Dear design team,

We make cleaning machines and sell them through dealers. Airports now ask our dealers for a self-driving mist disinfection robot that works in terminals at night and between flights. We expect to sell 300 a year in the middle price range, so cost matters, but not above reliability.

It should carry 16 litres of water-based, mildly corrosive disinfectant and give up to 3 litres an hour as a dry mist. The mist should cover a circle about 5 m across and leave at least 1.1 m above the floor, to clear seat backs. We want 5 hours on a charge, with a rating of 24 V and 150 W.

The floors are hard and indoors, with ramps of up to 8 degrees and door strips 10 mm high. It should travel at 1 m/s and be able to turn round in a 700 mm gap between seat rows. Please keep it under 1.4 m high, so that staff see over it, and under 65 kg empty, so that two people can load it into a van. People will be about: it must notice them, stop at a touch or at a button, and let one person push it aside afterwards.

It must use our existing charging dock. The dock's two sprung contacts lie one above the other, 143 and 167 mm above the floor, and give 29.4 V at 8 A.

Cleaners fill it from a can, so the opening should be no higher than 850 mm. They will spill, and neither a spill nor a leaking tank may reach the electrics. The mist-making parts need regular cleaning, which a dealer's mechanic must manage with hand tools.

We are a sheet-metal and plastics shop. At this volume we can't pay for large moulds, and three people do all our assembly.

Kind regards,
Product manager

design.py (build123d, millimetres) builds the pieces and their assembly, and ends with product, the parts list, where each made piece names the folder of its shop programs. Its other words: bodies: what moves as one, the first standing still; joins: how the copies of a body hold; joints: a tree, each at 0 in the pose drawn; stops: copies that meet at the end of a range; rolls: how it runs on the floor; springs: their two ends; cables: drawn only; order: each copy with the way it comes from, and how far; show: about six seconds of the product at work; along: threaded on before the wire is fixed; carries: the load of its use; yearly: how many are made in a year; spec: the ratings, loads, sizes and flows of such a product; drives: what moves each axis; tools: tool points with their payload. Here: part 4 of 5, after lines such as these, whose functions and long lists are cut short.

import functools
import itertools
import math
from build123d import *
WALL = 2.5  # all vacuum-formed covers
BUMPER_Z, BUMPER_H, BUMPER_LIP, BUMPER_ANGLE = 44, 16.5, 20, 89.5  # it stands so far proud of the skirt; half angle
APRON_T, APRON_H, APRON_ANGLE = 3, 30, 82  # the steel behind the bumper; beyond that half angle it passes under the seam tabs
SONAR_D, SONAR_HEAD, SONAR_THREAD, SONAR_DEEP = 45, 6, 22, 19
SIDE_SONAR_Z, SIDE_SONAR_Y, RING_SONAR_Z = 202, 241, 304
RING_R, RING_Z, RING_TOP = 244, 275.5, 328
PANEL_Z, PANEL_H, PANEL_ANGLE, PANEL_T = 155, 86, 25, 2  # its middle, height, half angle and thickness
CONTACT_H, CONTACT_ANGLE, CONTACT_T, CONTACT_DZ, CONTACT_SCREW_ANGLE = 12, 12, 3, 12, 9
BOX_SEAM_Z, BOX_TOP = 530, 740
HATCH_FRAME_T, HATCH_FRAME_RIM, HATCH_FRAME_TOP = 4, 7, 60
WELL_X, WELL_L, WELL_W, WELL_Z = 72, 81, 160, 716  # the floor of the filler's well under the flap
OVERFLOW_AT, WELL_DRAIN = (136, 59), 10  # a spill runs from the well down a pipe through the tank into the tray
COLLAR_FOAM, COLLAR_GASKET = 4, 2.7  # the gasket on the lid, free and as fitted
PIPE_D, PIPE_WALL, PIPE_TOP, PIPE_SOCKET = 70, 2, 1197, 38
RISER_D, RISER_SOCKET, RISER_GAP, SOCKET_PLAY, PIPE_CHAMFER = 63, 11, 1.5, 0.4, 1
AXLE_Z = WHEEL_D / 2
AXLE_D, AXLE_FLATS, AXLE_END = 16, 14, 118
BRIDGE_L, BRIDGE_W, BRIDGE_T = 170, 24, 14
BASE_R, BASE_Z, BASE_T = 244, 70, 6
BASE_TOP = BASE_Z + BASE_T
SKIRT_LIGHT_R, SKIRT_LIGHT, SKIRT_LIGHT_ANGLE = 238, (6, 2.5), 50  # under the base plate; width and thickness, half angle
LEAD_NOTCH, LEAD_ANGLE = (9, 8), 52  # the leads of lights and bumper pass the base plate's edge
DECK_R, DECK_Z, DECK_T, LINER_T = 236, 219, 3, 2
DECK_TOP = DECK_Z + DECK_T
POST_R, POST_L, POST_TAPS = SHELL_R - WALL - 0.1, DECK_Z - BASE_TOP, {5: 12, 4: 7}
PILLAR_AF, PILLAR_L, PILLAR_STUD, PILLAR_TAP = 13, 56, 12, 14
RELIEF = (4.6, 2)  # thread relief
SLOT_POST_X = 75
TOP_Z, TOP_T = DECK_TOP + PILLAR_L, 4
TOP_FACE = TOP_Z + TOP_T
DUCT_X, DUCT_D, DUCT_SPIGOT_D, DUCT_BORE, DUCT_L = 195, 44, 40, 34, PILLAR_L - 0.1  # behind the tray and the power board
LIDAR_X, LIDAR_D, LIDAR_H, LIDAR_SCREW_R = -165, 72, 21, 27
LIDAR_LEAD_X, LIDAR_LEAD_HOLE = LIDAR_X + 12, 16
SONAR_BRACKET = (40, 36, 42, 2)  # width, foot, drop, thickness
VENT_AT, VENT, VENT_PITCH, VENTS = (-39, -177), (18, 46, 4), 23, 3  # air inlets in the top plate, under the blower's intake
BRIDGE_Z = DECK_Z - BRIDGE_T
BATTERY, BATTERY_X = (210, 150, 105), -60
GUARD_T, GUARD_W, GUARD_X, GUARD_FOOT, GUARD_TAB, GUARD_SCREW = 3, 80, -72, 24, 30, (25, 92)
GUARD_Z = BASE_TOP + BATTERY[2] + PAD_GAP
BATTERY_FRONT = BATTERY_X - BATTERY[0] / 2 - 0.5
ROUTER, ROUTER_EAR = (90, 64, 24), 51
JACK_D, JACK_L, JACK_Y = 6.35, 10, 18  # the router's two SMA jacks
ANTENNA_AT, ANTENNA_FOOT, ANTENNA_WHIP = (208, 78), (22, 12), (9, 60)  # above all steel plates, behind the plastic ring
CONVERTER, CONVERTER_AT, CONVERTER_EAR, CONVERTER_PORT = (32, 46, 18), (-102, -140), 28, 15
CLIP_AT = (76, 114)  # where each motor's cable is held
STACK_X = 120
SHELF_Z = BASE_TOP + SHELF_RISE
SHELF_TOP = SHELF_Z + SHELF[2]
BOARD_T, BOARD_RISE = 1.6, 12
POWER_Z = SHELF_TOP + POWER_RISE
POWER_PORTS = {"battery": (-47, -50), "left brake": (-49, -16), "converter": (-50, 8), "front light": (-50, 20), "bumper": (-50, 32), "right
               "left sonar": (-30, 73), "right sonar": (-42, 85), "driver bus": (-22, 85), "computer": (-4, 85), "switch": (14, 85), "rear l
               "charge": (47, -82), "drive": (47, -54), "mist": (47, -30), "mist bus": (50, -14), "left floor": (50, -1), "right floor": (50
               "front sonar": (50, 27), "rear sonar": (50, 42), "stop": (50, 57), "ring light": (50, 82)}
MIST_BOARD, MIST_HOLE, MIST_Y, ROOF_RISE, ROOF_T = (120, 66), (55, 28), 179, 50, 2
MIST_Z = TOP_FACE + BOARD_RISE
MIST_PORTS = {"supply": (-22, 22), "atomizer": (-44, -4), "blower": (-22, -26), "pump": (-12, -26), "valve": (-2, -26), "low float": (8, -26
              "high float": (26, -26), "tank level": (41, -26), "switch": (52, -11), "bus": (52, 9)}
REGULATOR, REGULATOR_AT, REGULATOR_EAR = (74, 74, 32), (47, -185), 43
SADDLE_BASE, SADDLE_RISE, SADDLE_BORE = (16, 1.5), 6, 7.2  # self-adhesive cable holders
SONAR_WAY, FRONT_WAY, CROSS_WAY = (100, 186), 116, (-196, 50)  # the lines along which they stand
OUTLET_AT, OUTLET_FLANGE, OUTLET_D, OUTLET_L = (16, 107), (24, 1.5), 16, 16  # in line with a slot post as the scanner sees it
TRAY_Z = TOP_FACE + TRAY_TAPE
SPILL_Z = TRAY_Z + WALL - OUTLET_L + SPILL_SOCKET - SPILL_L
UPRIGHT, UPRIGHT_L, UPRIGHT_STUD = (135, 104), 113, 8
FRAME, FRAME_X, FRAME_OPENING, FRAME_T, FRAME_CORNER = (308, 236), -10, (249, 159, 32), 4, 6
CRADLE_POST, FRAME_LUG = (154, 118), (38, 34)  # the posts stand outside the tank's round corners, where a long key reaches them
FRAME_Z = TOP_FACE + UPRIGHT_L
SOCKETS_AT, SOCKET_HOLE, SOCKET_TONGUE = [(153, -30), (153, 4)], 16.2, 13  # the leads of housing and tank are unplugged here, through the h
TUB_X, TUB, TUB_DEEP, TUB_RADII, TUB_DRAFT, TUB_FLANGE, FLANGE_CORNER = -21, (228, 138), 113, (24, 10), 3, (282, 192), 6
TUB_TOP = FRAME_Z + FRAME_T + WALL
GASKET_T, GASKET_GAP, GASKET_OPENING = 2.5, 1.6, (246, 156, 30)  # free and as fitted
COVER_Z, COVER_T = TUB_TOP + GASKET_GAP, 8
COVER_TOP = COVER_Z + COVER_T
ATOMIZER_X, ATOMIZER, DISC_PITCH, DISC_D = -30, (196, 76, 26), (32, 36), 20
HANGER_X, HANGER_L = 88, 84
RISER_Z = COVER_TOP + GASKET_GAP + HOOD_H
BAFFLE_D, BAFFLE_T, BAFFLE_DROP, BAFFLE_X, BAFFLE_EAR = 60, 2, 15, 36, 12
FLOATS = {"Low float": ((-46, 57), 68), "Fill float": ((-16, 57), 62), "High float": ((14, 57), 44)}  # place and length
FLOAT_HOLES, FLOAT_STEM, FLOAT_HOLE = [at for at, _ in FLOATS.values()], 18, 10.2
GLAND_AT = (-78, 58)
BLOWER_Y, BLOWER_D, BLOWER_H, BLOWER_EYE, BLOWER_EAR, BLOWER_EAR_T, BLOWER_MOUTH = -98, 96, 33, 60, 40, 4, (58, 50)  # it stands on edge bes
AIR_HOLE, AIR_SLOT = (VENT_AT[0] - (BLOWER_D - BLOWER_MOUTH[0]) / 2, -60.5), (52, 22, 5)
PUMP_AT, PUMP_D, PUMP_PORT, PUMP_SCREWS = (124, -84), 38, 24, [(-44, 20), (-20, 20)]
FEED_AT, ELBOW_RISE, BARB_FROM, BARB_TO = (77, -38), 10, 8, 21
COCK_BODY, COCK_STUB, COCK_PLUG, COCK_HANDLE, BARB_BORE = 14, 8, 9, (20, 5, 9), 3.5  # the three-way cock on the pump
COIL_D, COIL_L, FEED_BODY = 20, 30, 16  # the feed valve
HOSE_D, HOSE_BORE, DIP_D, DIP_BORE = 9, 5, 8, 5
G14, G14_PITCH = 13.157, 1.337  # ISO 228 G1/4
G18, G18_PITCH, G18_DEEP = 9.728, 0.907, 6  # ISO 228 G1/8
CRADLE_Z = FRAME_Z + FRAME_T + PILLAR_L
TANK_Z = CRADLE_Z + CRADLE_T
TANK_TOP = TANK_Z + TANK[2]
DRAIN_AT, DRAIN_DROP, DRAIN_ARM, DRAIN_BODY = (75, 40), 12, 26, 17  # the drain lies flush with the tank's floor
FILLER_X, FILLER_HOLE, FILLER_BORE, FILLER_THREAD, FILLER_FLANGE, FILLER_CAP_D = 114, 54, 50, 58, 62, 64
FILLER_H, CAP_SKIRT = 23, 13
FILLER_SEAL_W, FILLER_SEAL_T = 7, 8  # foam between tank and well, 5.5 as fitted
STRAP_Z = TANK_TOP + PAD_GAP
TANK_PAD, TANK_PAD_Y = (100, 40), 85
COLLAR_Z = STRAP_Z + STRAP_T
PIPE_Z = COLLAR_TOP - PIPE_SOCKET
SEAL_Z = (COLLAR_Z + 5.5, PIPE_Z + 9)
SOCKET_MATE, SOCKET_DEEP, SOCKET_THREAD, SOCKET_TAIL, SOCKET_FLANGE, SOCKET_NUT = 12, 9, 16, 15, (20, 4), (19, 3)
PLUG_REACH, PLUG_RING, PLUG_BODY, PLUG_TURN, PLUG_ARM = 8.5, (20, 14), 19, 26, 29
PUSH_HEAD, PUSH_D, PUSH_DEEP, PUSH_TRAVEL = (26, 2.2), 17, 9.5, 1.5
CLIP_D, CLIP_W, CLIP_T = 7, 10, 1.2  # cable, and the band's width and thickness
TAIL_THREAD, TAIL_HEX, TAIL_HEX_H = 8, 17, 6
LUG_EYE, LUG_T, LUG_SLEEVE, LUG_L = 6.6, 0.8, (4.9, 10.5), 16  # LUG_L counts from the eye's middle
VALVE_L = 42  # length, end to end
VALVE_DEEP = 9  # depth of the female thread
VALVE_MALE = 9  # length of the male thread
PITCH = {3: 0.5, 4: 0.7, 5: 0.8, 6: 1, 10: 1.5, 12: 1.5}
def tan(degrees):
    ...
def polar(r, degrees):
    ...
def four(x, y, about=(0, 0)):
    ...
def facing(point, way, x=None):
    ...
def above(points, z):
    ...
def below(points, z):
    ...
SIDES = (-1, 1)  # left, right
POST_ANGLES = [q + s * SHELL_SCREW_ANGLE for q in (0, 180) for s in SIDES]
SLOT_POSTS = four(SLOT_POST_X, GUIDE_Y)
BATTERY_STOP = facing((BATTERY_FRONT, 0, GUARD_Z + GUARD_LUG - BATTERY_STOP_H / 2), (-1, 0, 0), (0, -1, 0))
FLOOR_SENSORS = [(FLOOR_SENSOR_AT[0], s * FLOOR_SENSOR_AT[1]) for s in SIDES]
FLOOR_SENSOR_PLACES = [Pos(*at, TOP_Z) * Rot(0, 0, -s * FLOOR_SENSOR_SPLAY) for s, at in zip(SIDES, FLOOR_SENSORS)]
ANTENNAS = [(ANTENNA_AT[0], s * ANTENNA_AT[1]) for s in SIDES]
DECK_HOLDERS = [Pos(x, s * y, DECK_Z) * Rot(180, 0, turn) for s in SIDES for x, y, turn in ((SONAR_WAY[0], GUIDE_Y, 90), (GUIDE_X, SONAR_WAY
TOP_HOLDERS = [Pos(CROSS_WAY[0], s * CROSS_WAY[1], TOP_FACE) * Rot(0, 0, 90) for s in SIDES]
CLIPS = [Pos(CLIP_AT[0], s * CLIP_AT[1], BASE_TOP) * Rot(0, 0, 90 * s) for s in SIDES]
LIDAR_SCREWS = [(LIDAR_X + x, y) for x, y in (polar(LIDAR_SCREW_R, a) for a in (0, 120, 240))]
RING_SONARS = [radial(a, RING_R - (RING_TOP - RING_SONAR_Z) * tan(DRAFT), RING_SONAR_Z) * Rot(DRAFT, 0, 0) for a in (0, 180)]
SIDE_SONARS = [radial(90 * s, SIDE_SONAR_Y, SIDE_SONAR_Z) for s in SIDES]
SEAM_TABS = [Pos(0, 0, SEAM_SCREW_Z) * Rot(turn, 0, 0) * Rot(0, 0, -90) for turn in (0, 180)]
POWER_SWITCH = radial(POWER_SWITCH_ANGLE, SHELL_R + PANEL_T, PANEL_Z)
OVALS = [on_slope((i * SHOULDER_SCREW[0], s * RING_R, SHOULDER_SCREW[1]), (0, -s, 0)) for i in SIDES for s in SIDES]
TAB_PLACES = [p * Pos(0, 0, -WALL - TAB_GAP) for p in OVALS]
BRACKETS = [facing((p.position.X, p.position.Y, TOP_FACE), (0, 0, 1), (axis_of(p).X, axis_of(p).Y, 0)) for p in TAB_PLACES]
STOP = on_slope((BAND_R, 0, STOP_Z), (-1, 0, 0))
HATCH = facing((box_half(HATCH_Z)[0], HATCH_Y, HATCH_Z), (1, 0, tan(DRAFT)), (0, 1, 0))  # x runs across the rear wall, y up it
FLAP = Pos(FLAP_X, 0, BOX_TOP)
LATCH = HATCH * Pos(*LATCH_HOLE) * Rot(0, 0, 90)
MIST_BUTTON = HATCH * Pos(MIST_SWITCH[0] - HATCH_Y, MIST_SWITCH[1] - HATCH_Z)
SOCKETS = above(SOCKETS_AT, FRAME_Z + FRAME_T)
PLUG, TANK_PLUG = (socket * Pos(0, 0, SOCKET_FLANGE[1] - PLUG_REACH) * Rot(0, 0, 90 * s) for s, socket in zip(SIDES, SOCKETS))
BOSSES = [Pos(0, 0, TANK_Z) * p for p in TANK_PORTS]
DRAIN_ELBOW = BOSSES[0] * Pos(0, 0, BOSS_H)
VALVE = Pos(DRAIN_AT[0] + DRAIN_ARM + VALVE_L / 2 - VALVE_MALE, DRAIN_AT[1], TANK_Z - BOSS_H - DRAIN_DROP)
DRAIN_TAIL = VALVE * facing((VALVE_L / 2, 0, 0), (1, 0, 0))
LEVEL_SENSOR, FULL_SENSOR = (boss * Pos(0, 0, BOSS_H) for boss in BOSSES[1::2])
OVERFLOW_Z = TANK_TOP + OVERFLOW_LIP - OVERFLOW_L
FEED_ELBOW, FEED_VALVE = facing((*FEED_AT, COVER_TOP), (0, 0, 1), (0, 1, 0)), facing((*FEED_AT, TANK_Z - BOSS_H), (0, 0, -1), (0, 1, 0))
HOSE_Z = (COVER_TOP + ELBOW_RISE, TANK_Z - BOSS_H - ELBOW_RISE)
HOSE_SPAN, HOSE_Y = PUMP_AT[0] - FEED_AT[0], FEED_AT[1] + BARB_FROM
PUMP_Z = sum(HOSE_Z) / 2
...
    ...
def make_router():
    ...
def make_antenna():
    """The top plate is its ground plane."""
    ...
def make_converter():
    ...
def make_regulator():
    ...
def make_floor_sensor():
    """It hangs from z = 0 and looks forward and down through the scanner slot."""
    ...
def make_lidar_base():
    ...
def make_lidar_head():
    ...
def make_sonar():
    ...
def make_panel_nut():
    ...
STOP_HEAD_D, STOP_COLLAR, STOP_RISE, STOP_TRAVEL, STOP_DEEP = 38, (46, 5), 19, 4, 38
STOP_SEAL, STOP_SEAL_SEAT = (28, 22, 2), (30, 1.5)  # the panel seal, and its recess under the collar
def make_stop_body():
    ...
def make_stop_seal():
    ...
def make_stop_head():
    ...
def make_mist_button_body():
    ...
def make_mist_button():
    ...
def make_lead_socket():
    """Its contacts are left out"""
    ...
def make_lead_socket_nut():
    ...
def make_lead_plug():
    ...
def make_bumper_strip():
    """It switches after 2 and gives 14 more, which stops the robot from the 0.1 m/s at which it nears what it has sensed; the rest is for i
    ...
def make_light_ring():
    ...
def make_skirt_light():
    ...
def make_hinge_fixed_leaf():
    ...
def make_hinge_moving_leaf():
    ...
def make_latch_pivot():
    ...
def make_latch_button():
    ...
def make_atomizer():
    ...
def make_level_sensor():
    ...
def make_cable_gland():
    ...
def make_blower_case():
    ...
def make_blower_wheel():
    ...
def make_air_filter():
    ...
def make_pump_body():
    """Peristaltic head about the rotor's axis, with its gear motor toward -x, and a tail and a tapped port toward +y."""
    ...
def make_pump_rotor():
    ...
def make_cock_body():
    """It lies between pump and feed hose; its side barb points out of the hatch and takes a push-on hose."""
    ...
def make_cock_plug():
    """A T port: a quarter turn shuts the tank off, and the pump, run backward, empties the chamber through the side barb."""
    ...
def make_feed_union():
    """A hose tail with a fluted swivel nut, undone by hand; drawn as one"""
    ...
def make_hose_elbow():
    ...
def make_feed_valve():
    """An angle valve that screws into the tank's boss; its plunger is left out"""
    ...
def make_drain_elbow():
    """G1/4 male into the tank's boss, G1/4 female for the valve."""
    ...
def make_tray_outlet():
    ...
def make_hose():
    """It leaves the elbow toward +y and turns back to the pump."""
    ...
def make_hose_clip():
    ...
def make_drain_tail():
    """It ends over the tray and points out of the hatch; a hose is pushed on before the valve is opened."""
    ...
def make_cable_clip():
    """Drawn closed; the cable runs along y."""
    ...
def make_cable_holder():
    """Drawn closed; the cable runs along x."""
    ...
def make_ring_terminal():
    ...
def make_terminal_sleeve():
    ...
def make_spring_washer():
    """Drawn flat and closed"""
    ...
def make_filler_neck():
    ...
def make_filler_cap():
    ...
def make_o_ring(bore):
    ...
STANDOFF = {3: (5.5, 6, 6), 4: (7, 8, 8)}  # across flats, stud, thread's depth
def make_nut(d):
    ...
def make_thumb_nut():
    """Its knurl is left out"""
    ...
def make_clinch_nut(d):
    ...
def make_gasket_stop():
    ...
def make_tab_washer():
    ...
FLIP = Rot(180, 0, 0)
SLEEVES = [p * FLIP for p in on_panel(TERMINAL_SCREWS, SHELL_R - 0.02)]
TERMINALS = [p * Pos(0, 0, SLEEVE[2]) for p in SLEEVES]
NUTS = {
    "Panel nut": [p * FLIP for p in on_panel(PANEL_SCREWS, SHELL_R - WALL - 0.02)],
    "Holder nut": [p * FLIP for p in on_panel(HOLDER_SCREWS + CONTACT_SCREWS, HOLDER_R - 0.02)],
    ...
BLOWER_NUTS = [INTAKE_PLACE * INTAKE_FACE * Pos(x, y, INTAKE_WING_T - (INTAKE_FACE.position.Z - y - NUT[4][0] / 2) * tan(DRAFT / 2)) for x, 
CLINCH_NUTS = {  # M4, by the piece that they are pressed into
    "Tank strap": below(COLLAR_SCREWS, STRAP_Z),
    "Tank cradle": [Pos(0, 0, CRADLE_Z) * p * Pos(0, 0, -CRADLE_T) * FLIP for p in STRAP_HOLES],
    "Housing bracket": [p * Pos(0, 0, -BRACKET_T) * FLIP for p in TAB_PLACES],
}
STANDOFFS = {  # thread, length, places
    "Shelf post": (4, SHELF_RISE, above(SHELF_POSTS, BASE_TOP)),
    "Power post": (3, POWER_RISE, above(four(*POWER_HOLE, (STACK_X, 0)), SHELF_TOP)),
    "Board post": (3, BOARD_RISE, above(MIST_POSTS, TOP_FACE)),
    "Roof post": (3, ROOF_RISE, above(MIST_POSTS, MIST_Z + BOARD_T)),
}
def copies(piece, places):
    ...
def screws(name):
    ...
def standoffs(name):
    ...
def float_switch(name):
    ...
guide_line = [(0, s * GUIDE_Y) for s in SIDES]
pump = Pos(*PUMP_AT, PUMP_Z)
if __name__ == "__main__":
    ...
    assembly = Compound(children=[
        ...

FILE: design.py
        *copies(make_bump_stop(), below(guide_line, BRIDGE_Z)),  # Bump stop
        Pos(BATTERY_X, 0, BASE_TOP) * make_battery(),  # Battery-1
        Pos(GUARD_X, 0, GUARD_Z) * make_battery_guard(),  # Battery guard-1
        BATTERY_STOP * make_battery_stop(),  # Battery stop-1
        *copies(make_foam_pad(), [Pos(GUARD_X, 0, GUARD_Z) * FLIP * Rot(0, 0, 90), *below([(0, s * TANK_PAD_Y) for s in SIDES], STRAP_Z)]),  # Foam pad
        Pos(GUARD_X, 0, GUARD_Z + GUARD_T) * make_router(),  # Router-1
        Pos(*CONVERTER_AT, BASE_TOP) * make_converter(),  # Converter-1
        *copies(make_cable_clip(), CLIPS),  # Cable clip
        Pos(STACK_X, 0, BASE_TOP) * make_motor_driver(),  # Motor driver-1
        *standoffs("Shelf post"),  # Shelf post
        Pos(STACK_X, 0, SHELF_Z) * make_shelf(),  # Shelf-1
        Pos(STACK_X, 0, SHELF_TOP) * make_computer(),  # Computer-1
        *standoffs("Power post"),  # Power post
        Pos(STACK_X, 0, POWER_Z) * make_power_board(),  # Power board-1
        *copies(make_frame_post(), [Rot(0, 0, a) * Pos(POST_R, 0, BASE_TOP) for a in POST_ANGLES]),  # Frame post
        *copies(make_skirt_light(), [Pos(0, 0, BASE_Z - SKIRT_LIGHT[1] / 2) * Rot(0, 0, a) for a in (0, 180)]),  # Skirt light
        Pos(0, 0, DECK_Z) * make_deck_plate(),  # Deck plate-1
        Pos(0, 0, DECK_TOP) * make_slot_liner(),  # Slot liner-1
        Pos(LIDAR_X, 0, DECK_TOP) * make_lidar_base(),  # Lidar base-1
        Pos(LIDAR_X, 0, DECK_TOP) * make_lidar_head(),  # Lidar head-1
        *copies(make_sonar_bracket(), [Rot(0, 0, a) * Pos(0, SIDE_SONAR_Y, DECK_TOP) for a in (180, 0)]),  # Sonar bracket
        *copies(make_sonar(), SIDE_SONARS + RING_SONARS),  # Sonar
        *copies(make_panel_nut(), [p * Pos(0, 0, -SONAR_BRACKET[3]) for p in SIDE_SONARS] + [p * Pos(0, 0, -WALL - 0.44) for p in RING_SONARS]),  # Sonar nut
        *copies(make_pillar(), above(SLOT_POSTS, DECK_TOP)),  # Slot post
        Pos(DUCT_X, 0, DECK_TOP) * make_cable_duct(),  # Cable duct-1
        Pos(0, 0, TOP_Z) * make_top_plate(),  # Top plate-1
        *copies(make_floor_sensor(), FLOOR_SENSOR_PLACES),  # Floor sensor
        *copies(make_antenna(), above(ANTENNAS, TOP_FACE)),  # Antenna
        Pos(*VENT_AT, TOP_Z) * make_air_filter(),  # Air filter-1
        *copies(make_cable_holder(), DECK_HOLDERS + TOP_HOLDERS),  # Cable holder
        Location() * make_upper_ring(),  # Upper ring-1
        Location() * make_light_ring(),  # Light ring-1
        Rot(0, 0, 180) * make_front_shell(),  # Front shell-1
        Rot(0, 0, 180) * make_bumper_strip(),  # Bumper strip-1
        *copies(make_seam_tab(), SEAM_TABS),  # Seam tab
        Location() * make_rear_shell(),  # Rear shell-1
        Pos(0, 0, PANEL_Z) * make_charging_panel(),  # Charging panel-1
        Pos(0, 0, PANEL_Z) * make_contact_holder(),  # Contact holder-1
        *copies(make_charging_contact(), [Pos(0, 0, PANEL_Z + s * CONTACT_DZ) for s in SIDES]),  # Charging contact
        *copies(make_terminal_sleeve(), SLEEVES),  # Terminal sleeve
        *copies(make_ring_terminal(), TERMINALS),  # Ring terminal
        *copies(make_spring_washer(), [p * Pos(0, 0, LUG_T) for p in TERMINALS]),  # Terminal washer
        POWER_SWITCH * make_switch_body(),  # Switch body-1
        POWER_SWITCH * make_switch_rocker(),  # Switch rocker-1
        Pos(*REGULATOR_AT, TOP_FACE) * make_regulator(),  # Mist regulator-1
        *standoffs("Board post"),  # Board post
        Pos(0, MIST_Y, MIST_Z) * make_mist_board(),  # Mist board-1
        *standoffs("Roof post"),  # Roof post
        Pos(0, MIST_Y, MIST_Z + BOARD_T + ROOF_RISE) * make_board_roof(),  # Board roof-1
        *copies(make_housing_bracket(), BRACKETS),  # Housing bracket
        *copies(make_tab_washer(), TAB_PLACES),  # Bracket washer
        Pos(0, 0, TRAY_Z) * make_drip_tray(),  # Drip tray-1
        Pos(*OUTLET_AT, TRAY_Z + WALL) * make_tray_outlet(),  # Tray outlet-1
        Pos(*OUTLET_AT, SPILL_Z) * make_spill_pipe(),  # Spill pipe-1
        *copies(make_upright(), above(four(*UPRIGHT), TOP_FACE)),  # Upright
        *copies(make_clinch_nut(6), below(four(*UPRIGHT), TOP_Z)),  # Upright nut
        Pos(0, 0, FRAME_Z) * make_chamber_frame(),  # Chamber frame-1
        SOCKETS[0] * make_lead_socket(),  # Lead socket-1
        SOCKETS[1] * make_lead_socket(),  # Tank socket-1
        *copies(make_lead_socket_nut(), above(SOCKETS_AT, FRAME_Z)),  # Lead socket nut
        PLUG * make_lead_plug(),  # Lead plug-1
        TANK_PLUG * make_lead_plug(),  # Tank plug-1
        *copies(make_pillar(), above(four(*CRADLE_POST), FRAME_Z + FRAME_T)),  # Cradle post
        *copies(make_nut(6), below(four(*CRADLE_POST), FRAME_Z)),  # Cradle post nut
        Pos(TUB_X, 0, TUB_TOP - TUB_DEEP) * make_mist_chamber(),  # Mist chamber-1
        Pos(TUB_X, 0, TUB_TOP - (GASKET_T - GASKET_GAP) / 2) * make_chamber_gasket(),  # Chamber gasket-1
        *copies(make_gasket_stop(), above(COVER_SCREWS, TUB_TOP) + above(HOOD_STUDS, COVER_TOP)),  # Gasket stop
        Pos(0, 0, COVER_Z) * make_chamber_cover(),  # Chamber cover-1
        Pos(ATOMIZER_X, 0, ATOMIZER_TOP) * make_atomizer(),  # Atomizer-1
        *copies(make_atomizer_hanger(), above(HANGERS, ATOMIZER_TOP)),  # Atomizer hanger
        Pos(ATOMIZER_X, 0, COVER_TOP - (GASKET_T - GASKET_GAP) / 2) * make_hood_gasket(),  # Hood gasket-1
        Pos(ATOMIZER_X, 0, RISER_Z) * FLIP * make_mist_hood(),  # Mist hood-1
        *copies(make_thumb_nut(), above(HOOD_STUDS, COVER_TOP + GASKET_GAP + WALL)),  # Hood nut
        Pos(0, 0, RISER_Z) * make_riser_sleeve(),  # Riser sleeve-1
        *copies(make_baffle_post(), above(BAFFLE_POSTS, BAFFLE_TOP)),  # Baffle post
        Pos(0, 0, BAFFLE_TOP - BAFFLE_T) * make_splash_baffle(),  # Splash baffle-1
        float_switch("Fill float"),  # Fill float-1
        float_switch("High float"),  # High float-1
        float_switch("Low float"),  # Low float-1
        *copies(make_nut(10), above(FLOAT_HOLES, COVER_TOP)),  # Float nut
        Pos(*GLAND_AT, COVER_TOP) * make_cable_gland(),  # Cable gland-1
        INTAKE_PLACE * make_air_intake(),  # Air intake-1
        BLOWER_PLACE * make_blower_case(),  # Blower case-1
        BLOWER_PLACE * make_blower_wheel(),  # Blower wheel-1
        *copies(make_nut(4), BLOWER_NUTS),  # Blower nut
        Pos(*AIR_HOLE, COVER_TOP) * make_air_duct(),  # Air duct-1
        pump * make_pump_body(),  # Pump body-1
        pump * make_pump_rotor(),  # Pump rotor-1
        pump * make_pump_cover(),  # Pump cover-1
        COCK * make_cock_body(),  # Chamber cock body-1
        COCK * make_cock_plug(),  # Chamber cock handle-1
        UNION * make_feed_union(),  # Feed union-1
        FEED_ELBOW * make_hose_elbow(),  # Hose elbow-1
        FEED_VALVE * make_feed_valve(),  # Feed valve-1
        Pos(*FEED_AT, COVER_TOP - DIP_L) * make_dip_tube(),  # Dip tube-1
        *copies(make_hose(), [Pos(FEED_AT[0], HOSE_Y, z) for z in HOSE_Z]),  # Hose
        *copies(make_hose_clip(), [facing((x, HOSE_Y + 3, z), (0, 1, 0)) for z in HOSE_Z for x in (FEED_AT[0], PUMP_AT[0])]),  # Hose clip
        Pos(0, 0, RISER_Z) * make_riser(),  # Riser-1
        Pos(0, 0, CRADLE_Z) * make_tank_cradle(),  # Tank cradle-1
        Pos(0, 0, TANK_Z) * make_tank(),  # Tank-1
        *copies(make_tank_boss(), BOSSES),  # Tank boss
        DRAIN_ELBOW * make_drain_elbow(),  # Drain elbow-1
        VALVE * make_valve_body(),  # Drain valve body-1
        VALVE * Rot(0, 0, -90) * make_valve_handle(),  # Drain valve handle-1
        DRAIN_TAIL * make_drain_tail(),  # Drain tail-1
        *copies(make_level_sensor(), [LEVEL_SENSOR, FULL_SENSOR]),  # Level sensor
        Pos(*OVERFLOW_AT, OVERFLOW_Z) * make_overflow_pipe(),  # Overflow pipe-1
        Pos(FILLER_X, 0, TANK_TOP) * make_filler_neck(),  # Filler neck-1
        Pos(FILLER_X, 0, TANK_TOP) * make_filler_cap(),  # Filler cap-1
        Pos(FILLER_X, 0, (TANK_TOP + WELL_Z - WALL - FILLER_SEAL_T) / 2) * make_filler_seal(),  # Filler seal-1
        Pos(0, 0, STRAP_Z) * make_tank_strap(),  # Tank strap-1
        *copies(make_clinch_nut(4), itertools.chain(*CLINCH_NUTS.values())),  # Clinch nut
        Location() * make_housing(),  # Housing-1
        *copies(make_oval_washer(), [p * Pos(0, 0, 0.03) for p in OVALS]),  # Oval washer
        STOP * make_stop_body(),  # Stop button body-1
        STOP * make_stop_head(),  # Stop button head-1
        STOP * Pos(0, 0, STOP_SEAL_SEAT[1] - STOP_SEAL[2]) * make_stop_seal(),  # Stop button seal-1
        STOP * Pos(0, 0, -WALL - 0.3) * make_panel_nut(),  # Stop button nut-1
        MIST_BUTTON * make_mist_button_body(),  # Mist button body-1
        MIST_BUTTON * make_mist_button(),  # Mist button-1
        MIST_BUTTON * Pos(0, 0, -WALL) * make_panel_nut(),  # Mist button nut-1
        HATCH * Pos(0, 0, -WALL - HATCH_FRAME_T) * make_hatch_frame(),  # Hatch frame-1
        HATCH * make_hatch_gasket(),  # Hatch gasket-1
        HATCH * make_hatch(),  # Hatch-1
        *copies(make_hinge_fixed_leaf(), [HATCH, FLAP]),  # Hinge fixed leaf
        *copies(make_hinge_moving_leaf(), [HATCH, FLAP]),  # Hinge moving leaf
        LATCH * make_latch_pivot(),  # Latch pivot-1
        LATCH * make_latch_button(),  # Latch button-1
        Location() * make_box_lid(),  # Box lid-1
        Pos(0, 0, COLLAR_Z) * make_lid_seat(),  # Lid seat-1
        FLAP * make_filler_flap(),  # Filler flap-1
        Pos(0, 0, BOX_TOP - (COLLAR_FOAM - COLLAR_GASKET) / 2) * make_collar_gasket(),  # Collar gasket-1
        Pos(0, 0, COLLAR_Z) * make_pipe_collar(),  # Pipe collar-1
        Pos(0, 0, SEAL_Z[0]) * make_o_ring(RISER_D),  # Riser seal-1
        Pos(0, 0, SEAL_Z[1]) * make_o_ring(PIPE_D),  # Pipe seal-1
        Pos(0, 0, PIPE_Z) * make_mist_pipe(),  # Mist pipe-1
        Pos(0, 0, PIPE_TOP) * make_head_hub(),  # Head hub-1
        *copies(make_outlet_arm(), [Pos(0, 0, PIPE_TOP) * p for p in ARMS]),  # Outlet arm
        *screws("Caster screw"),  # Caster screw
        *screws("Guide foot screw"),  # Guide foot screw
        *screws("Guide top screw"),  # Guide top screw
        *screws("Axle cap screw"),  # Axle cap screw
        *screws("Post foot screw"),  # Post foot screw
        *screws("Post top screw"),  # Post top screw
        *screws("Guard screw"),  # Guard screw
        *screws("Battery stop screw"),  # Battery stop screw
        *screws("Clip screw"),  # Clip screw
        *screws("Router screw"),  # Router screw
        *screws("Unit screw"),  # Unit screw
        *screws("Computer screw"),  # Computer screw
        *screws("Shelf screw"),  # Shelf screw
        *screws("Board screw"),  # Board screw
        *screws("Lidar screw"),  # Lidar screw
        *screws("Deck screw"),  # Deck screw
        *screws("Top plate screw"),  # Top plate screw
        *screws("Ring screw"),  # Ring screw
        *screws("Floor sensor screw"),  # Floor sensor screw
        *screws("Regulator screw"),  # Regulator screw
        *screws("Shell screw"),  # Shell screw
        *screws("Seam screw"),  # Seam screw
        *screws("Panel screw"),  # Panel screw
        *screws("Holder screw"),  # Holder screw
        *screws("Contact screw"),  # Contact screw
        *screws("Terminal screw"),  # Terminal screw
        *screws("Bracket screw"),  # Bracket screw
        *screws("Roof screw"),  # Roof screw
        *screws("Cover screw"),  # Cover screw
        *screws("Hanger screw"),  # Hanger screw
        *screws("Hood stud"),  # Hood stud
        *screws("Frame screw"),  # Frame screw
        *screws("Intake screw"),  # Intake screw
        *screws("Blower screw"),  # Blower screw
        *screws("Pump screw"),  # Pump screw
        *screws("Cradle screw"),  # Cradle screw
        *screws("Strap screw"),  # Strap screw
        *screws("Housing screw"),  # Housing screw
        *screws("Hinge screw"),  # Hinge screw
        *screws("Door screw"),  # Door screw
        *screws("Collar screw"),  # Collar screw
        *screws("Pipe screw"),  # Pipe screw
        *copies(make_nut(3), NUTS["Panel nut"]),  # Panel nut
        *copies(make_nut(3), NUTS["Holder nut"]),  # Holder nut
        *copies(make_nut(3), NUTS["Terminal nut"]),  # Terminal nut
        *copies(make_nut(3), NUTS["Seam nut"]),  # Seam nut
        *copies(make_nut(3), NUTS["Hinge nut"]),  # Hinge nut
        *copies(make_nut(3), NUTS["Door nut"]),  # Door nut
    ])


# ---- Harness ----
# Every lead ends in a keyed plug or a lug and runs straight for that plug's length; the boards' plugs and the ties are left out
BEND = 3.3  # radius of a cable's bends, in diameters
LANES = (190, 198, 205, DECK_Z - SADDLE_RISE)  # heights at which cables cross the electronics bay
AISLE_Y, TRAY_WAY, MIST_LANE, COVER_LANE, WALL_LANE = 112, 141, 322, 421, 126


def cable(d, colour, *corners, starts_on="frame"):
    """A lead along straight runs, with its corners rounded."""
    points = [Vector(*c) for c in corners]
    ways = [(b - a).normalized() for a, b in zip(points, points[1:])]
    through = [(points[0], ways[0])]
    for p, a, b in zip(points[1:], ways, ways[1:]):
        reach = BEND * d * tan(a.get_angle(b) / 2)
        through += [(p - a * reach, a), (p + b * reach, b)]
    through.append((points[-1], ways[-1]))
    return {"d": d, "finish": f"{colour} rubber", "through": [[starts_on if k < 2 else "frame", [round(v, 2) for v in p], [round(v, 3) for v in w]] for k, (p, w) in enumerate(through)]}


def twin(*corners):
    """A red and a black wire side by side."""
    return [cable(1.6, colour, *[Vector(*c) + Vector(s, s, s) * 0.55 for c in corners]) for s, colour in zip(SIDES, ("black", "red"))]


def power_port(name, lane):
    x, y = POWER_PORTS[name]
    return [(STACK_X + x, y, z) for z in (POWER_Z + BOARD_T, lane)]


def mist_port(name, lane=MIST_LANE):
    x, y = MIST_PORTS[name]
    return [(x, MIST_Y + y, z) for z in (MIST_Z + BOARD_T, lane)]


def side_socket(socket, floor, out):
    """The last two corners of a lead that enters a unit's socket from the aisle."""
    x, y, z, _, deep, _ = socket
    return [(STACK_X + x, math.copysign(v, y), floor + z) for v in (out, abs(y) + deep / 2)]


def up_the_duct(x, y, top):
    return [(DUCT_X + x, y, DECK_Z - 9), (DUCT_X + x, y, top)]


def up_the_wall(x, top=COVER_LANE, low=MIST_LANE):
    return [(x, WALL_LANE, low), (x, WALL_LANE, top)]


def spot(place, *point):
    return tuple((place * Pos(*point)).position)


def to_skirt_light(angle, end):
    """Down through the base plate's notch to the end of a light strip."""
    return [(*polar(SKIRT_LIGHT_R, a), z) for a, z in ((angle, MID), (angle, BASE_Z - 1.6), (end, BASE_Z - 1.6))]


def under_socket(k, x, y, low):
    """The last two corners of a lead that rises into one of the frame's sockets."""
    return [(SOCKETS_AT[k][0] + x, SOCKETS_AT[k][1] + y, z) for z in (low, FRAME_Z + FRAME_T - SOCKET_TAIL)]


def to_tank_plug(across, top):
    """Down the right of the niche, clear of the drain, and into the tank's plug."""
    x, y, z = spot(TANK_PLUG, PLUG_ARM, across, PLUG_TURN)
    return [(x, y + 25, top), (x, y + 25, z), (x, y, z)]


LOW, MID, UPPER, HIGH = LANES
CONVERTER_OUT, CONVERTER_IN = ((CONVERTER_AT[0], CONVERTER_AT[1] + s * CONVERTER_PORT, BASE_TOP + CONVERTER[2] + 4) for s in SIDES)
ROUTER_SOCKET_Z, PHASE_Z, REGULATOR_Z = GUARD_Z + GUARD_T + ROUTER[2] / 2, BASE_TOP + DRIVER_SOCKETS[0][2], TOP_FACE + REGULATOR[2] / 2
REGULATOR_OUT, REGULATOR_IN = ((REGULATOR_AT[0] + s * REGULATOR[0] / 2, REGULATOR_AT[1] + y, REGULATOR_Z) for s, y in zip(SIDES, (-29, 29)))
BOTH_SIDES = list(zip(SIDES, ("left", "right")))

# Supply rails. Battery 24 V (21 to 29 V), 28 Ah, with its protection board: 30 A main fuse on the power board.
#   Logic rail, 24 V 3 A, through the power switch: controller, sonars, floor sensors, lights, and the converter's 12 V 5 A for
#     the computer, whose sockets feed lidar and router through their data cables.
#   Drive rail, 24 V 20 A, and mist rail, 7 A at most behind a 10 A fuse: through relay K1, whose coil the stop button opens.
#     The button also takes the driver's quick-stop input away by a wire of its own; a capacitor holds K1 for at least the
#     2.1 s that braking from 0.4 m/s takes down a ramp, at the gentle rate that the controller sets in the driver before the crest. The controller reads the rail behind K1, and so finds a welded contact.
#   Mist supply, 24 V 5.7 A: from the mist rail through the regulator, whatever the battery's charge.
#   Charge rail, 29.4 V 8 A: from the contacts through blocking diodes and a 15 A fuse. A flat or switched-off robot charges,
#     and the contacts are dead off the dock.
# Each hub motor's phases (10 A peak), Hall sensors and encoder reach the motor driver in one cable through its axle; the driver
# brakes electrically. Whenever the drive rail is dead, relays K2 and K3 drop and short the phases through the brake leads.
# Sonars, motor driver and mist board share an RS485 bus. Floor sensors and bumper have inputs of their own, which read an open lead as a stop.
# The mist board switches atomizer (4.6 A), blower (0.8 A), pump and feed valve, and reads the fill float, the tank's two level sensors and the
# mist button. The low float lies in the atomizer's gate drive and the high float in the feed valve's lead; open, each shuts its load off.
# When the tank's upper sensor is wetted, 0.4 l before it brims, the light ring flashes.
# On each board a lead fits only headers with its own pin-out: they differ by series (JST XH, XA, PH, VH) or by their number of ways.
CABLES = [
    cable(7, "red", *power_port("battery", HIGH), (-10, -FRONT_WAY, HIGH), (-168, -FRONT_WAY, HIGH), (-206, -58, 140), (BATTERY_FRONT + 0.5, -58, 140)),
    cable(6, "red", *power_port("drive", HIGH), (150, -AISLE_Y - 8, HIGH), *side_socket(DRIVER_SOCKETS[2], BASE_TOP, AISLE_Y + 8)),
    *[cable(7, "black", (0, s * AXLE_END, AXLE_Z), (0, s * 88, AXLE_Z), (0, s * 88, 150), (47, s * 90, 150), *[(x, s * CLIP_AT[1], BASE_TOP + CLIP_T + CLIP_D / 2) for x in (47, STACK_X + socket[0])],
            side_socket(socket, BASE_TOP, AISLE_Y)[1], starts_on=f"{side} carrier")
      for (s, side), socket in zip(BOTH_SIDES, DRIVER_SOCKETS)],
    *[cable(4, "black", *power_port(f"{side} brake", LOW), *turn, (60, s * 99, LOW), (68, s * 99, PHASE_Z), (68, s * 68, PHASE_Z), (STACK_X + socket[0] - socket[3] / 2, s * 68, PHASE_Z))
      for (s, side), socket, turn in zip(BOTH_SIDES, DRIVER_SOCKETS, ([(60, -40, LOW)], []))],
    cable(4, "grey", *power_port("driver bus", MID), (106, AISLE_Y + 12, MID), (134, AISLE_Y + 12, 150), *side_socket(DRIVER_SOCKETS[3], BASE_TOP, AISLE_Y + 12)),
    cable(4, "grey", *power_port("computer", LOW), (STACK_X, AISLE_Y, LOW), *side_socket(COMPUTER_SOCKETS[3], SHELF_TOP, AISLE_Y)),
    cable(4, "red", *power_port("converter", MID), (30, -84, MID), (*CONVERTER_IN[:2], MID), CONVERTER_IN),
    cable(4, "red", CONVERTER_OUT, (*CONVERTER_OUT[:2], 150), (-122, -AISLE_Y, LOW), (62, -AISLE_Y, LOW), *side_socket(COMPUTER_SOCKETS[0], SHELF_TOP, AISLE_Y)),
    cable(4, "black", (LIDAR_LEAD_X, 0, DECK_TOP), (LIDAR_LEAD_X, 0, UPPER), (-130, -68, UPPER), (10, -72, UPPER), (60, -AISLE_Y, UPPER), (STACK_X, -AISLE_Y, UPPER),
          *side_socket(COMPUTER_SOCKETS[2], SHELF_TOP, AISLE_Y)),
    cable(5, "blue", (GUARD_X + 25, ROUTER[1] / 2 + 3, ROUTER_SOCKET_Z), (GUARD_X + 25, 94, ROUTER_SOCKET_Z), (30, 94, ROUTER_SOCKET_Z), (80, AISLE_Y, ROUTER_SOCKET_Z), *side_socket(COMPUTER_SOCKETS[1], SHELF_TOP, AISLE_Y)),
    *[cable(2.8, "black", (GUARD_X + ROUTER[0] / 2 + JACK_L, s * JACK_Y, ROUTER_SOCKET_Z), (10, s * JACK_Y, ROUTER_SOCKET_Z), (50, 8 + 1.5 * s, MID), (DUCT_X - 5, 2.5 + 1.5 * s, MID), (DUCT_X - 5, 3 * s, 304),
            (DUCT_X, s * 30, 304), (x, s * 46, TOP_FACE + 5), (x, y - s * ANTENNA_FOOT[0] / 2, TOP_FACE + 5)) for s, (x, y) in zip(SIDES, ANTENNAS)],
    *twin(*power_port("rear light", MID), *to_skirt_light(LEAD_ANGLE, SKIRT_LIGHT_ANGLE)),
    *twin(*power_port("front light", HIGH - 3), (24, 76, HIGH - 3), (-40, FRONT_WAY - 1.6, HIGH), (-110, FRONT_WAY - 1.6, HIGH), *to_skirt_light(180 - LEAD_ANGLE, 180 - SKIRT_LIGHT_ANGLE)),
    *[cable(4, "black", *power_port(f"{side} sonar", HIGH), *[(x, s * y, HIGH) for x, y in ((SONAR_WAY[0], FRONT_WAY), SONAR_WAY, (0, SONAR_WAY[1]))], (0, s * (SIDE_SONAR_Y - SONAR_DEEP), SIDE_SONAR_Z))
      for s, side in BOTH_SIDES],
    *[cable(3.5, colour, *[(x, y + 2.5 * s, z) for x, y, z in power_port("charge", MID)], (200, 5 * s - 96, MID), (200, 5 * s - 96, 95 + 4 * s), (214 - 3 * s, 5 * s - 50, 95 + 4 * s), (214 - 3 * s, 5 * s - 46, PANEL_Z + s * CONTACT_DZ),
            spot(terminal, -LUG_L, 0, LUG_SLEEVE[0] / 2)) for s, colour, terminal in zip(SIDES, ("black", "red"), TERMINALS)],
    *[cable(2.5, "black", *[(x + 1.5 * s, y, z) for x, y, z in power_port("switch", LOW)], (168 + 3 * s, 124, LOW), (168 + 3 * s, 124, 100 + 2 * s), (200, 96 + 3 * s, 100 + 2 * s),
            *[spot(POWER_SWITCH, 0, 3.5 * s, z) for z in (3 * s - 46, -22)]) for s in SIDES],
    *twin(*power_port("bumper", HIGH), (28, 82, HIGH), (-40, FRONT_WAY + 1.6, HIGH), (-98, FRONT_WAY + 1.6, HIGH), (-98, 124, 100), (-156, 162, 100),
          *[(*polar(r, 180 - LEAD_ANGLE), z) for r, z in ((BASE_R - 2.5, 100), (BASE_R - 2.5, 64), (BASE_R - 8, BUMPER_Z + 4), (BASE_R + APRON_T, BUMPER_Z + 4))]),
    cable(4, "black", *power_port("rear sonar", LOW - 4), *up_the_duct(11, 0, RING_SONAR_Z), spot(RING_SONARS[0], 0, 0, -SONAR_DEEP)),
    cable(4, "black", *power_port("front sonar", LOW), *up_the_duct(-6, 12, 306), (184, 118, 306), (160, TRAY_WAY, 304), (-160, TRAY_WAY, 304), (-186, 112, 304), (-200, 0, RING_SONAR_Z), spot(RING_SONARS[1], 0, 0, -SONAR_DEEP)),
    *[cable(3, "grey", *power_port(f"{side} floor", LOW - 6), *up_the_duct(2, s * 5, 312), (200, s * 60, 312), (186, s * 122, 291), (160, s * TRAY_WAY, 291), (-160, s * TRAY_WAY, 291), (x, s * 120, 292), (x, y, 292), (x, y, TOP_Z))
      for (s, side), (x, y) in zip(BOTH_SIDES, FLOOR_SENSORS)],
    *twin(*power_port("ring light", MID), *up_the_duct(8, 11, RING_TOP - 3), (*polar(RING_R - WALL - 4.2, 16), RING_TOP - 3)),
    cable(5, "red", *power_port("mist", LOW), *up_the_duct(-7, -11, 311), (184, -120, 311), (160, -148, 308), (112, *REGULATOR_IN[1:]), REGULATOR_IN),
    cable(5, "red", REGULATOR_OUT, (-86, *REGULATOR_OUT[1:]), (-108, -152, REGULATOR_Z), (-168, -150, REGULATOR_Z),
          *[(CROSS_WAY[0], s * 100, TOP_FACE + SADDLE_RISE) for s in SIDES], (-168, 150, REGULATOR_Z), (-108, 152, REGULATOR_Z), (-76, 194, MIST_LANE + 12), *mist_port("supply", MIST_LANE + 12)[::-1]),
    cable(4, "grey", *power_port("mist bus", LOW - 4), *up_the_duct(-12, 1, 316), (181, 100, 316), (104, 184, MIST_LANE), *mist_port("bus")[::-1]),
    # Stop button and mist button share one lead, which stays with the housing and ends in its plug.
    cable(4, "yellow", *power_port("stop", LOW - 12), (200, 40, LOW - 12), (DUCT_X + 6, -12, LOW - 12), (DUCT_X + 6, -12, 324), *under_socket(0, 2, -2, 324)),
    cable(3, "black", *mist_port("switch"), (100, 164, MIST_LANE + 6), (147, 128, 344), (143, 10, 338), *under_socket(0, -2, 2, 338)),
    cable(5, "yellow", spot(PLUG, PLUG_ARM, 0, PLUG_TURN), spot(PLUG, PLUG_ARM + 20, 0, PLUG_TURN), (158, -92, 338), (168, -50, 338), spot(STOP, 0, 0, -STOP_DEEP - 20), spot(STOP, 0, 0, -STOP_DEEP)),
    cable(3, "black", spot(STOP, 7.5, 0, 8 - STOP_DEEP), (190, 50, 348), spot(MIST_BUTTON, 0, -50, -WALL - 2), spot(MIST_BUTTON, 0, -20, 1 - PUSH_DEEP), spot(MIST_BUTTON, 0, -SONAR_THREAD / 2, 1 - PUSH_DEEP)),
    cable(5, "black", *mist_port("atomizer", MIST_LANE + 12), (-44, WALL_LANE, MIST_LANE + 12), (-70, WALL_LANE, 400), (GLAND_AT[0], 92, CRADLE_Z - 8), (*GLAND_AT, CRADLE_Z - 8), (*GLAND_AT, COVER_Z - 22),
          (HANGERS[0][0], 26, ATOMIZER_TOP + 22), (HANGERS[0][0], 26, ATOMIZER_TOP)),
    *twin(*mist_port("blower"), (MIST_PORTS["blower"][0], 84, MIST_LANE), (-148, 84, MIST_LANE), (-148, -70, MIST_LANE), spot(BLOWER_PLACE, BLOWER_D / 2 + 20, 0, 8), spot(BLOWER_PLACE, BLOWER_D / 2, 0, 8)),
    *twin(*mist_port("pump"), (MIST_PORTS["pump"][0], 84, MIST_LANE), (106, 84, MIST_LANE), (106, -WALL_LANE, MIST_LANE), (70, -WALL_LANE, COVER_LANE - 8), (70, PUMP_AT[1] - 13, PUMP_Z - 5)),
    *[wire for name, (at, _) in FLOATS.items()
      for wire in twin(*mist_port(name.lower()), *up_the_wall(MIST_PORTS[name.lower()][0]), (at[0], 96, COVER_LANE), (*at, CRADLE_Z - 12), (*at, COVER_Z + FLOAT_STEM))],
    # Feed valve and level sensors stay with the tank, and their leads end in its plug.
    *twin(*mist_port("valve"), (MIST_PORTS["valve"][0], 90, MIST_LANE), (116, 90, MIST_LANE), (116, 30, MIST_LANE), *under_socket(1, -2, -2, MIST_LANE)),
    cable(3, "black", *mist_port("tank level"), (MIST_PORTS["tank level"][0], WALL_LANE, MIST_LANE), (156, 122, 332), *under_socket(1, 2, 2, 332)),
    *twin(spot(FEED_VALVE, 0, FEED_BODY / 2 + COIL_L - 5, ELBOW_RISE + 1 - COIL_D / 2), (110, FEED_AT[1], 500), (150, 20, 500), *to_tank_plug(3, 500)),
    cable(3, "black", spot(LEVEL_SENSOR, 0, 0, 14), spot(LEVEL_SENSOR, 0, 0, 42), (153, 20, 495), *to_tank_plug(0, 495)),
    cable(3, "black", spot(FULL_SENSOR, 6, 0, 11), (146, 102, TANK_TOP + 17), (160, 102, TANK_TOP - 8), (160, 102, 490), (162.5, 80, 490), *to_tank_plug(-3.2, 490)),
]


# ---- Product ----
X, Y, Z = (1, 0, 0), (0, 1, 0), (0, 0, 1)
FRONT, LEFT, UNDER = (-1, 0, 0), (0, -1, 0), (0, 0, -1)
WHITE, BLACK, ZINC, BRIGHT = "#f1f2f3 plastic", "black plastic", "zinc steel", "stainless steel"
STEEL, SHEET, STAINLESS, ALUMINIUM = "mild steel S235", "steel DC01", "stainless steel 304", "aluminium 6061-T6"
HUB_MOTOR = "brushless hub motor 6.5 inch, 24 V 150 W, 6 N m, with Hall sensors and 4096-count encoder"
CASTER = "swivel castor, top plate 60 x 60, 50 x 20 rubber, 40 kg"
LIDAR = "360 degree laser scanner with its brushless motor, 25 m, 5 V 2.5 W"
ROCKER = "round rocker switch, hole 23, on-off, 10 A 250 V"
BLOWER = "centrifugal blower 97 x 33 with brushless motor, 24 V 20 W, 60 m3/h, 550 Pa"  # 38 m3/h here: 3.8 m/s at the outlets
PUMP = "peristaltic pump with gear motor, 24 V 5 W, 100 ml/min"
BALL_VALVE = "mini ball valve G1/4, male to female, T handle, 15 bar"
THREE_WAY_COCK = "three-way plug cock G1/8, T port, 5 mm side barb"
STOP_BUTTON = "low one-piece emergency stop button with panel seal, IP65, hole 22, twist release, 2 NC, 24 V 3 A"
HINGE = "friction hinge 80 x 32, 0.3 N m, stop at 100 degrees"
TURN_LATCH = "friction turn latch with M4 pivot"
FILLER = "weld-on filler neck, 50 bore, with vented screw cap"
PUSH_BUTTON = "low latching push button, hole 22, with leads, 36 V 2 A"


def of(name, *numbers):
    return [f"{name}-{n}" for n in numbers or [1]]


def first(name, count):
    return of(name, *range(1, count + 1))


def thread(d, start, end, male=False, pitch=None):
    return {"male": male, "d": d, "pitch": pitch or {**PITCH, G14: G14_PITCH, G18: G18_PITCH}[d], "from": [round(v, 3) for v in start], "to": [round(v, 3) for v in end]}


def tapped(d, points, top, depth):
    return [thread(d, (x, y, top), (x, y, top - depth)) for x, y in points]


def stud(d, start, end, pitch=None):
    return [thread(d, (0, 0, start), (0, 0, end), True, pitch)]


def made(name, material, finish, folder=None, **more):
    return {name: {"folder": folder or name.lower().replace(" ", "_"), "material": material, "finish": finish, **more}}


def bought(name, sold_as, material, finish, grams, **more):
    return {name: {"bought": sold_as, "material": material, "finish": finish, "grams": grams, **more}}


def pillar_threads(length, stud_length):
    return stud(6, -RELIEF[1], -stud_length) + tapped(6, [(0, 0)], length, PILLAR_TAP)


def standoff_entry(name):
    d, length, _ = STANDOFFS[name]
    flats, stud_length, depth = STANDOFF[d]
    return bought(name, f"male-female hexagon standoff M{d} x {length} + {stud_length}, {flats} across flats, brass", "brass C360", "nickel", round(0.0073 * flats ** 2 * length, 1),
                  threads=stud(d, 0, -stud_length) + tapped(d, [(0, 0)], length, depth))


PANEL_THREAD = [thread(SONAR_THREAD, (0, 0, 0), (0, 0, -5), pitch=1.5)]
SOCKET_THREADS = [*stud(SOCKET_THREAD, 0, -SOCKET_TAIL, 1.5), thread(SOCKET_MATE, (0, 0, SOCKET_FLANGE[1]), (0, 0, SOCKET_FLANGE[1] - SOCKET_DEEP), pitch=1)]
PIECES = [
    made("Front shell", "ABS", WHITE), made("Rear shell", "ABS", WHITE), made("Upper ring", "ABS", WHITE), made("Housing", "ABS", WHITE), made("Box lid", "ABS", WHITE),
    made("Charging panel", "ABS", "#d5d8db plastic"), made("Contact holder", "ABS", "#8b9096 plastic"), made("Charging contact", "brass C260", "nickel"),
    made("Filler flap", "PC", "#8b9096 plastic"), made("Hatch", "aluminium 5052-H32", "#8b9096 paint"), made("Hatch frame", STAINLESS, BRIGHT),
    made("Oval washer", "ABS", BLACK), made("Seam tab", "ABS", WHITE), made("Slot liner", "ABS", BLACK),
    made("Base plate", STEEL, "black paint"), made("Bumper apron", STEEL, "black paint"), made("Deck plate", STEEL, "black paint"),
    made("Top plate", STEEL, "black paint"), made("Frame post", STEEL, ZINC),
    made("Slot post", "free-cutting steel 11SMnPb30", "blackened steel", threads=pillar_threads(PILLAR_L, PILLAR_STUD)),
    made("Cradle post", "stainless steel 303", BRIGHT, threads=pillar_threads(PILLAR_L, PILLAR_STUD)),
    made("Upright", "stainless steel 303", BRIGHT, threads=pillar_threads(UPRIGHT_L, UPRIGHT_STUD)),
    made("Atomizer hanger", "stainless steel 316", BRIGHT, threads=pillar_threads(HANGER_L, PILLAR_STUD)),
    made("Cable duct", "acetal (POM)", BLACK), made("Sonar bracket", SHEET, ZINC), made("Housing bracket", SHEET, ZINC),
    made("Wheel carrier", ALUMINIUM, "aluminium"), made("Axle cap", "structural steel S355", ZINC), made("Guide", "hardened shaft steel", "steel"),
    made("Guide bridge", ALUMINIUM, "aluminium", threads=tapped(6, [(s * SLOT_POST_X, 0) for s in SIDES], BRIDGE_T, BRIDGE_T)),
    made("Spring", "spring steel", "blackened steel"), made("Droop pad", "rubber NBR", "black rubber"),
    made("Battery guard", SHEET, ZINC), made("Battery stop", SHEET, ZINC), made("Foam pad", "foam", "black rubber"), made("Shelf", SHEET, ZINC),
    made("Power board", "FR4", "green"), made("Mist board", "FR4", "green"), made("Board roof", "PC", "clear"),
    made("Drip tray", "ABS", BLACK), made("Spill pipe", "PVC", "#6f757b plastic"), made("Lid seat", "PVC", "#6f757b plastic"),
    made("Chamber frame", STAINLESS, BRIGHT), made("Tank cradle", STAINLESS, BRIGHT), made("Tank strap", STAINLESS, BRIGHT),
    made("Mist chamber", "PP", "#e8e6dc plastic"), made("Chamber cover", "PVC", "#6f757b plastic"), made("Mist hood", "PVC", "#6f757b plastic"),
    made("Hood gasket", "foam", "black rubber"), made("Hatch gasket", "foam", "black rubber"),
    made("Chamber gasket", "foam", "black rubber"), made("Collar gasket", "foam", "white rubber"), made("Filler seal", "foam", "black rubber"),  # closed-cell EPDM sponge
    *[made(name, "PVC", "#6f757b plastic") for name in ("Splash baffle", "Baffle post", "Riser sleeve", "Dip tube")],
    made("Air intake", "ABS", BLACK), made("Air duct", "PA12", BLACK), made("Pump cover", STAINLESS, BRIGHT),
    made("Tank", "HDPE", "#e8e6dc plastic"), made("Tank boss", "HDPE", "#e8e6dc plastic"), made("Overflow pipe", "HDPE", "#e8e6dc plastic"),
    made("Riser", "PVC", "#6f757b plastic"), made("Mist pipe", "PVC", WHITE), made("Pipe collar", "PVC", WHITE),
    made("Head hub", "resin", WHITE), made("Outlet arm", "ABS", WHITE),
    bought("Caster plate", CASTER, "steel", ZINC, 86), bought("Caster fork", CASTER, "steel", ZINC, 93), bought("Caster wheel", CASTER, "rubber", "dark grey rubber", 33),
    bought("Guide bush", "linear ball bearing LM12UU, sealed, 12 x 21 x 30, 410 N", "bearing steel 100Cr6", "steel", 42),
    bought("Hub stator", HUB_MOTOR, "steel", "steel", 1350), bought("Hub encoder", HUB_MOTOR, "FR4", "green plastic", 15),
    bought("Hub drum", HUB_MOTOR, "aluminium", "dark grey paint", 620), bought("Hub cover", HUB_MOTOR, "aluminium", "dark grey paint", 160),
    bought("Hub magnets", HUB_MOTOR, "steel", "nickel", 330), bought("Hub bearing", HUB_MOTOR, "steel", "steel", 60), bought("Hub tyre", HUB_MOTOR, "rubber", "black rubber", 480),
    bought("Bump stop", "rubber buffer 20 x 30, stud M6 x 10", "rubber", "black rubber", 17, threads=stud(6, 0, -10)),
    bought("Battery", "lithium battery pack 24 V 28 Ah, with protection board and thermistor", "ABS", "#24508f plastic", 6000),
    bought("Router", "4G and Wi-Fi router with two SMA jacks, 5 V 2.5 W", "steel", "dark grey paint", 220),
    bought("Antenna", "stub antenna 700 to 2700 MHz, stud M4, with coaxial lead and SMA plug", "ABS", BLACK, 18, threads=stud(4, 0, -TOP_T)),
    bought("Converter", "DC-DC converter 24 V to 12 V 5 A", "aluminium", "aluminium", 60),
    bought("Mist regulator", "sealed DC-DC regulator, 18 to 36 V in, 24 V 10 A out", "aluminium", "aluminium", 300),
    bought("Motor driver", "two-channel servo driver for hub motors, 24 V, 2 x 15 A, RS485, with quick-stop input", "aluminium", "black paint", 450),
    bought("Computer", "fanless navigation computer with inertial unit, 12 V 10 W", "aluminium", "aluminium", 600),
    bought("Skirt light", "blue LED strip 24 V 2 W, self-adhesive", "silicone", "#3f6bff plastic", 12),
    bought("Light ring", "LED ring in a PVC profile, 24 V 5 W", "PVC", "#dfe9ff plastic", 150),
    bought("Bumper strip", "self-adhesive safety edge, hollow rubber profile 23 deep and 16.5 high, with contact strip and 8k2 end resistor, 24 V", "rubber", "black rubber", 150),
    bought("Lidar base", LIDAR, "ABS", BLACK, 120, threads=tapped(3, [(x - LIDAR_X, y) for x, y in LIDAR_SCREWS], 7, 7)), bought("Lidar head", LIDAR, "ABS", BLACK, 70),
    bought("Sonar", "ultrasonic range sensor M22, IP67, 0.25 to 2.5 m, 24 V 0.3 W, RS485", "ABS", "#2b2d30 plastic", 22, threads=stud(SONAR_THREAD, 0, -SONAR_DEEP, 1.5)),
    bought("Sonar nut", "panel nut M22 x 1.5", "PA6", BLACK, 1.3, threads=PANEL_THREAD),
    bought("Floor sensor", "time-of-flight distance switch with a taught window, 0.05 to 2 m, 24 V 0.5 W", "ABS", BLACK, 14),
    bought("Switch body", ROCKER, "PA6", BLACK, 6), bought("Switch rocker", ROCKER, "PA6", "#b9bdc1 plastic", 2.5),
    bought("Atomizer", "ultrasonic atomizer, 10 glass-faced discs with drivers, 24 V 110 W, 3 l/h", "stainless steel 316", BRIGHT, 1600, threads=tapped(6, HANGER_HOLES, 0, PILLAR_TAP)),
    *[bought(name, f"reed float switch M10, {length} long, 24 V 0.5 A", "PP", WHITE, 12, threads=stud(10, FLOAT_STEM, 0)) for name, (_, length) in FLOATS.items()],
    bought("Cable gland", "cable gland M12 x 1.5, IP68", "PA6", "grey plastic", 4, threads=stud(12, 0, -8)),
    bought("Blower case", BLOWER, "PBT-GF30", BLACK, 125), bought("Blower wheel", BLOWER, "PBT-GF30", BLACK, 55),
    bought("Air filter", "washable foam filter pad 74 x 54 x 6, on hook tape", "foam", "black rubber", 1),
    bought("Pump body", PUMP, "PP", "#3d78b8 plastic", 140, threads=[thread(G18, *[(0, PUMP_PORT - deep, HOSE_Z[1] - PUMP_Z) for deep in (0, G18_DEEP + 1)])]),
    bought("Pump rotor", PUMP, "acetal (POM)", WHITE, 6),
    bought("Chamber cock body", THREE_WAY_COCK, "PP", WHITE, 3,
           threads=[thread(G18, (0, s * COCK_BODY / 2, 0), (0, s * (COCK_BODY / 2 + stub), 0), True) for s, stub in zip(SIDES, (G18_DEEP, COCK_STUB))]),
    bought("Chamber cock handle", THREE_WAY_COCK, "HDPE", "red plastic", 2),
    bought("Feed union", "hose tail 5 mm with hand-tight swivel nut G1/8 and FKM seal", "PP", WHITE, 1.5, threads=[thread(G18, (0, 0, 0), (0, 0, G18_DEEP))]),
    bought("Hose elbow", "hose elbow G1/4, 5 mm barb, 8 mm socket", "PVC", "grey plastic", 5, threads=stud(G14, 0, -COVER_T)),
    bought("Feed valve", "angle solenoid valve G1/4 to 5 mm barb, normally closed, FKM seat, 24 V 3 W", "PP", BLACK, 55, threads=stud(G14, 0, -COVER_T)),
    bought("Drain elbow", "long elbow G1/4, male to female", "PP", WHITE, 9,
           threads=[*stud(G14, 0, -COVER_T), thread(G14, (DRAIN_ARM, 0, DRAIN_DROP), (DRAIN_ARM - VALVE_MALE - 1, 0, DRAIN_DROP))]),
    bought("Tray outlet", "flanged outlet with a solvent socket for 12 mm pipe", "PVC", "#6f757b plastic", 3),
    bought("Hose", "hose 5 x 9", "rubber FKM", "black rubber", 7, tube=HOSE_D), bought("Hose clip", "spring hose clip 9", "stainless steel 316", BRIGHT, 1),
    bought("Drain valve body", BALL_VALVE, "stainless steel 316", BRIGHT, 62,
           threads=[thread(G14, (-VALVE_L / 2, 0, 0), (VALVE_MALE - VALVE_L / 2, 0, 0), True), thread(G14, (VALVE_L / 2, 0, 0), (VALVE_L / 2 - VALVE_DEEP, 0, 0))]),
    bought("Drain tail", "hose barb fitting G1/4, hose 8 mm, straight", "PP", WHITE, 3, threads=stud(G14, 0, -TAIL_THREAD)),
    bought("Cable clip", "nylon P-clip 7 mm, 10 wide, M4, black", "PA6", BLACK, 0.7), bought("Ring terminal", "insulated ring lug for an M3 stud and 2.5 mm2 wire", "copper", "#24508f plastic", 0.8),
    bought("Gasket stop", "plastic spacer M4, 8 x 1.6", "PP", WHITE, 0.1),
    bought("Cable holder", "self-adhesive cable holder 16 x 16, for cables to 7 mm", "PA6", BLACK, 0.8),
    bought("Terminal sleeve", "brass spacer sleeve 6 x 3.2 x 8", "brass C360", "nickel", 1.4), bought("Terminal washer", "spring lock washer M3, DIN 127 B, 3.1 x 6.2 x 0.8", "stainless spring steel 301", BRIGHT, 0.1),
    *[entry for name, poles in (("Lead", 8), ("Tank", 12)) for entry in (  # neither plug fits the other's socket
        bought(f"{name} socket", f"panel socket M12, A-coded, {poles} poles, IP67, 30 V 1.5 A", "brass C360", "nickel", 21, threads=SOCKET_THREADS),
        bought(f"{name} plug", f"angled cable plug M12, A-coded, {poles} poles, IP67, 30 V 1.5 A", "PA6", BLACK, 24, threads=stud(SOCKET_MATE, PLUG_REACH, 0, 1)))],
    bought("Lead socket nut", "panel nut M16 x 1.5", "brass C360", "nickel", 2.8, threads=[thread(SOCKET_THREAD, (0, 0, 0), (0, 0, -SOCKET_NUT[1]), pitch=1.5)]),
    bought("Drain valve handle", BALL_VALVE, "stainless steel 316", "red plastic", 7),
    bought("Level sensor", "optical level sensor G1/4, 5 V", "PPSU", BLACK, 6, threads=stud(G14, 0, -10)),
    bought("Filler neck", FILLER, "HDPE", "#e8e6dc plastic", 18, threads=stud(FILLER_THREAD, FILLER_H, FILLER_H - CAP_SKIRT - 2, 4)),
    bought("Filler cap", FILLER, "HDPE", "#24508f plastic", 15, threads=[thread(FILLER_THREAD, (0, 0, FILLER_H - CAP_SKIRT), (0, 0, FILLER_H), pitch=4)]),
    bought("Stop button body", STOP_BUTTON, "PA6", BLACK, 32, threads=stud(SONAR_THREAD, 0, -14, 1.5)), bought("Stop button head", STOP_BUTTON, "PA6", "#8f1712 plastic", 12),
    bought("Stop button seal", STOP_BUTTON, "rubber EPDM", "black rubber", 0.5), bought("Stop button nut", "panel nut M22 x 1.5", "PA6", BLACK, 1.3, threads=PANEL_THREAD),
    bought("Mist button body", PUSH_BUTTON, "PA6", BLACK, 6, threads=stud(SONAR_THREAD, 0, -PUSH_DEEP, 1.5)), bought("Mist button", PUSH_BUTTON, "PA6", "#b9bdc1 plastic", 1.2),
    bought("Mist button nut", "panel nut M22 x 1.5", "PA6", BLACK, 1.3, threads=PANEL_THREAD),
    bought("Hinge fixed leaf", HINGE, "stainless steel 304", BRIGHT, 36), bought("Hinge moving leaf", HINGE, "stainless steel 304", BRIGHT, 17),
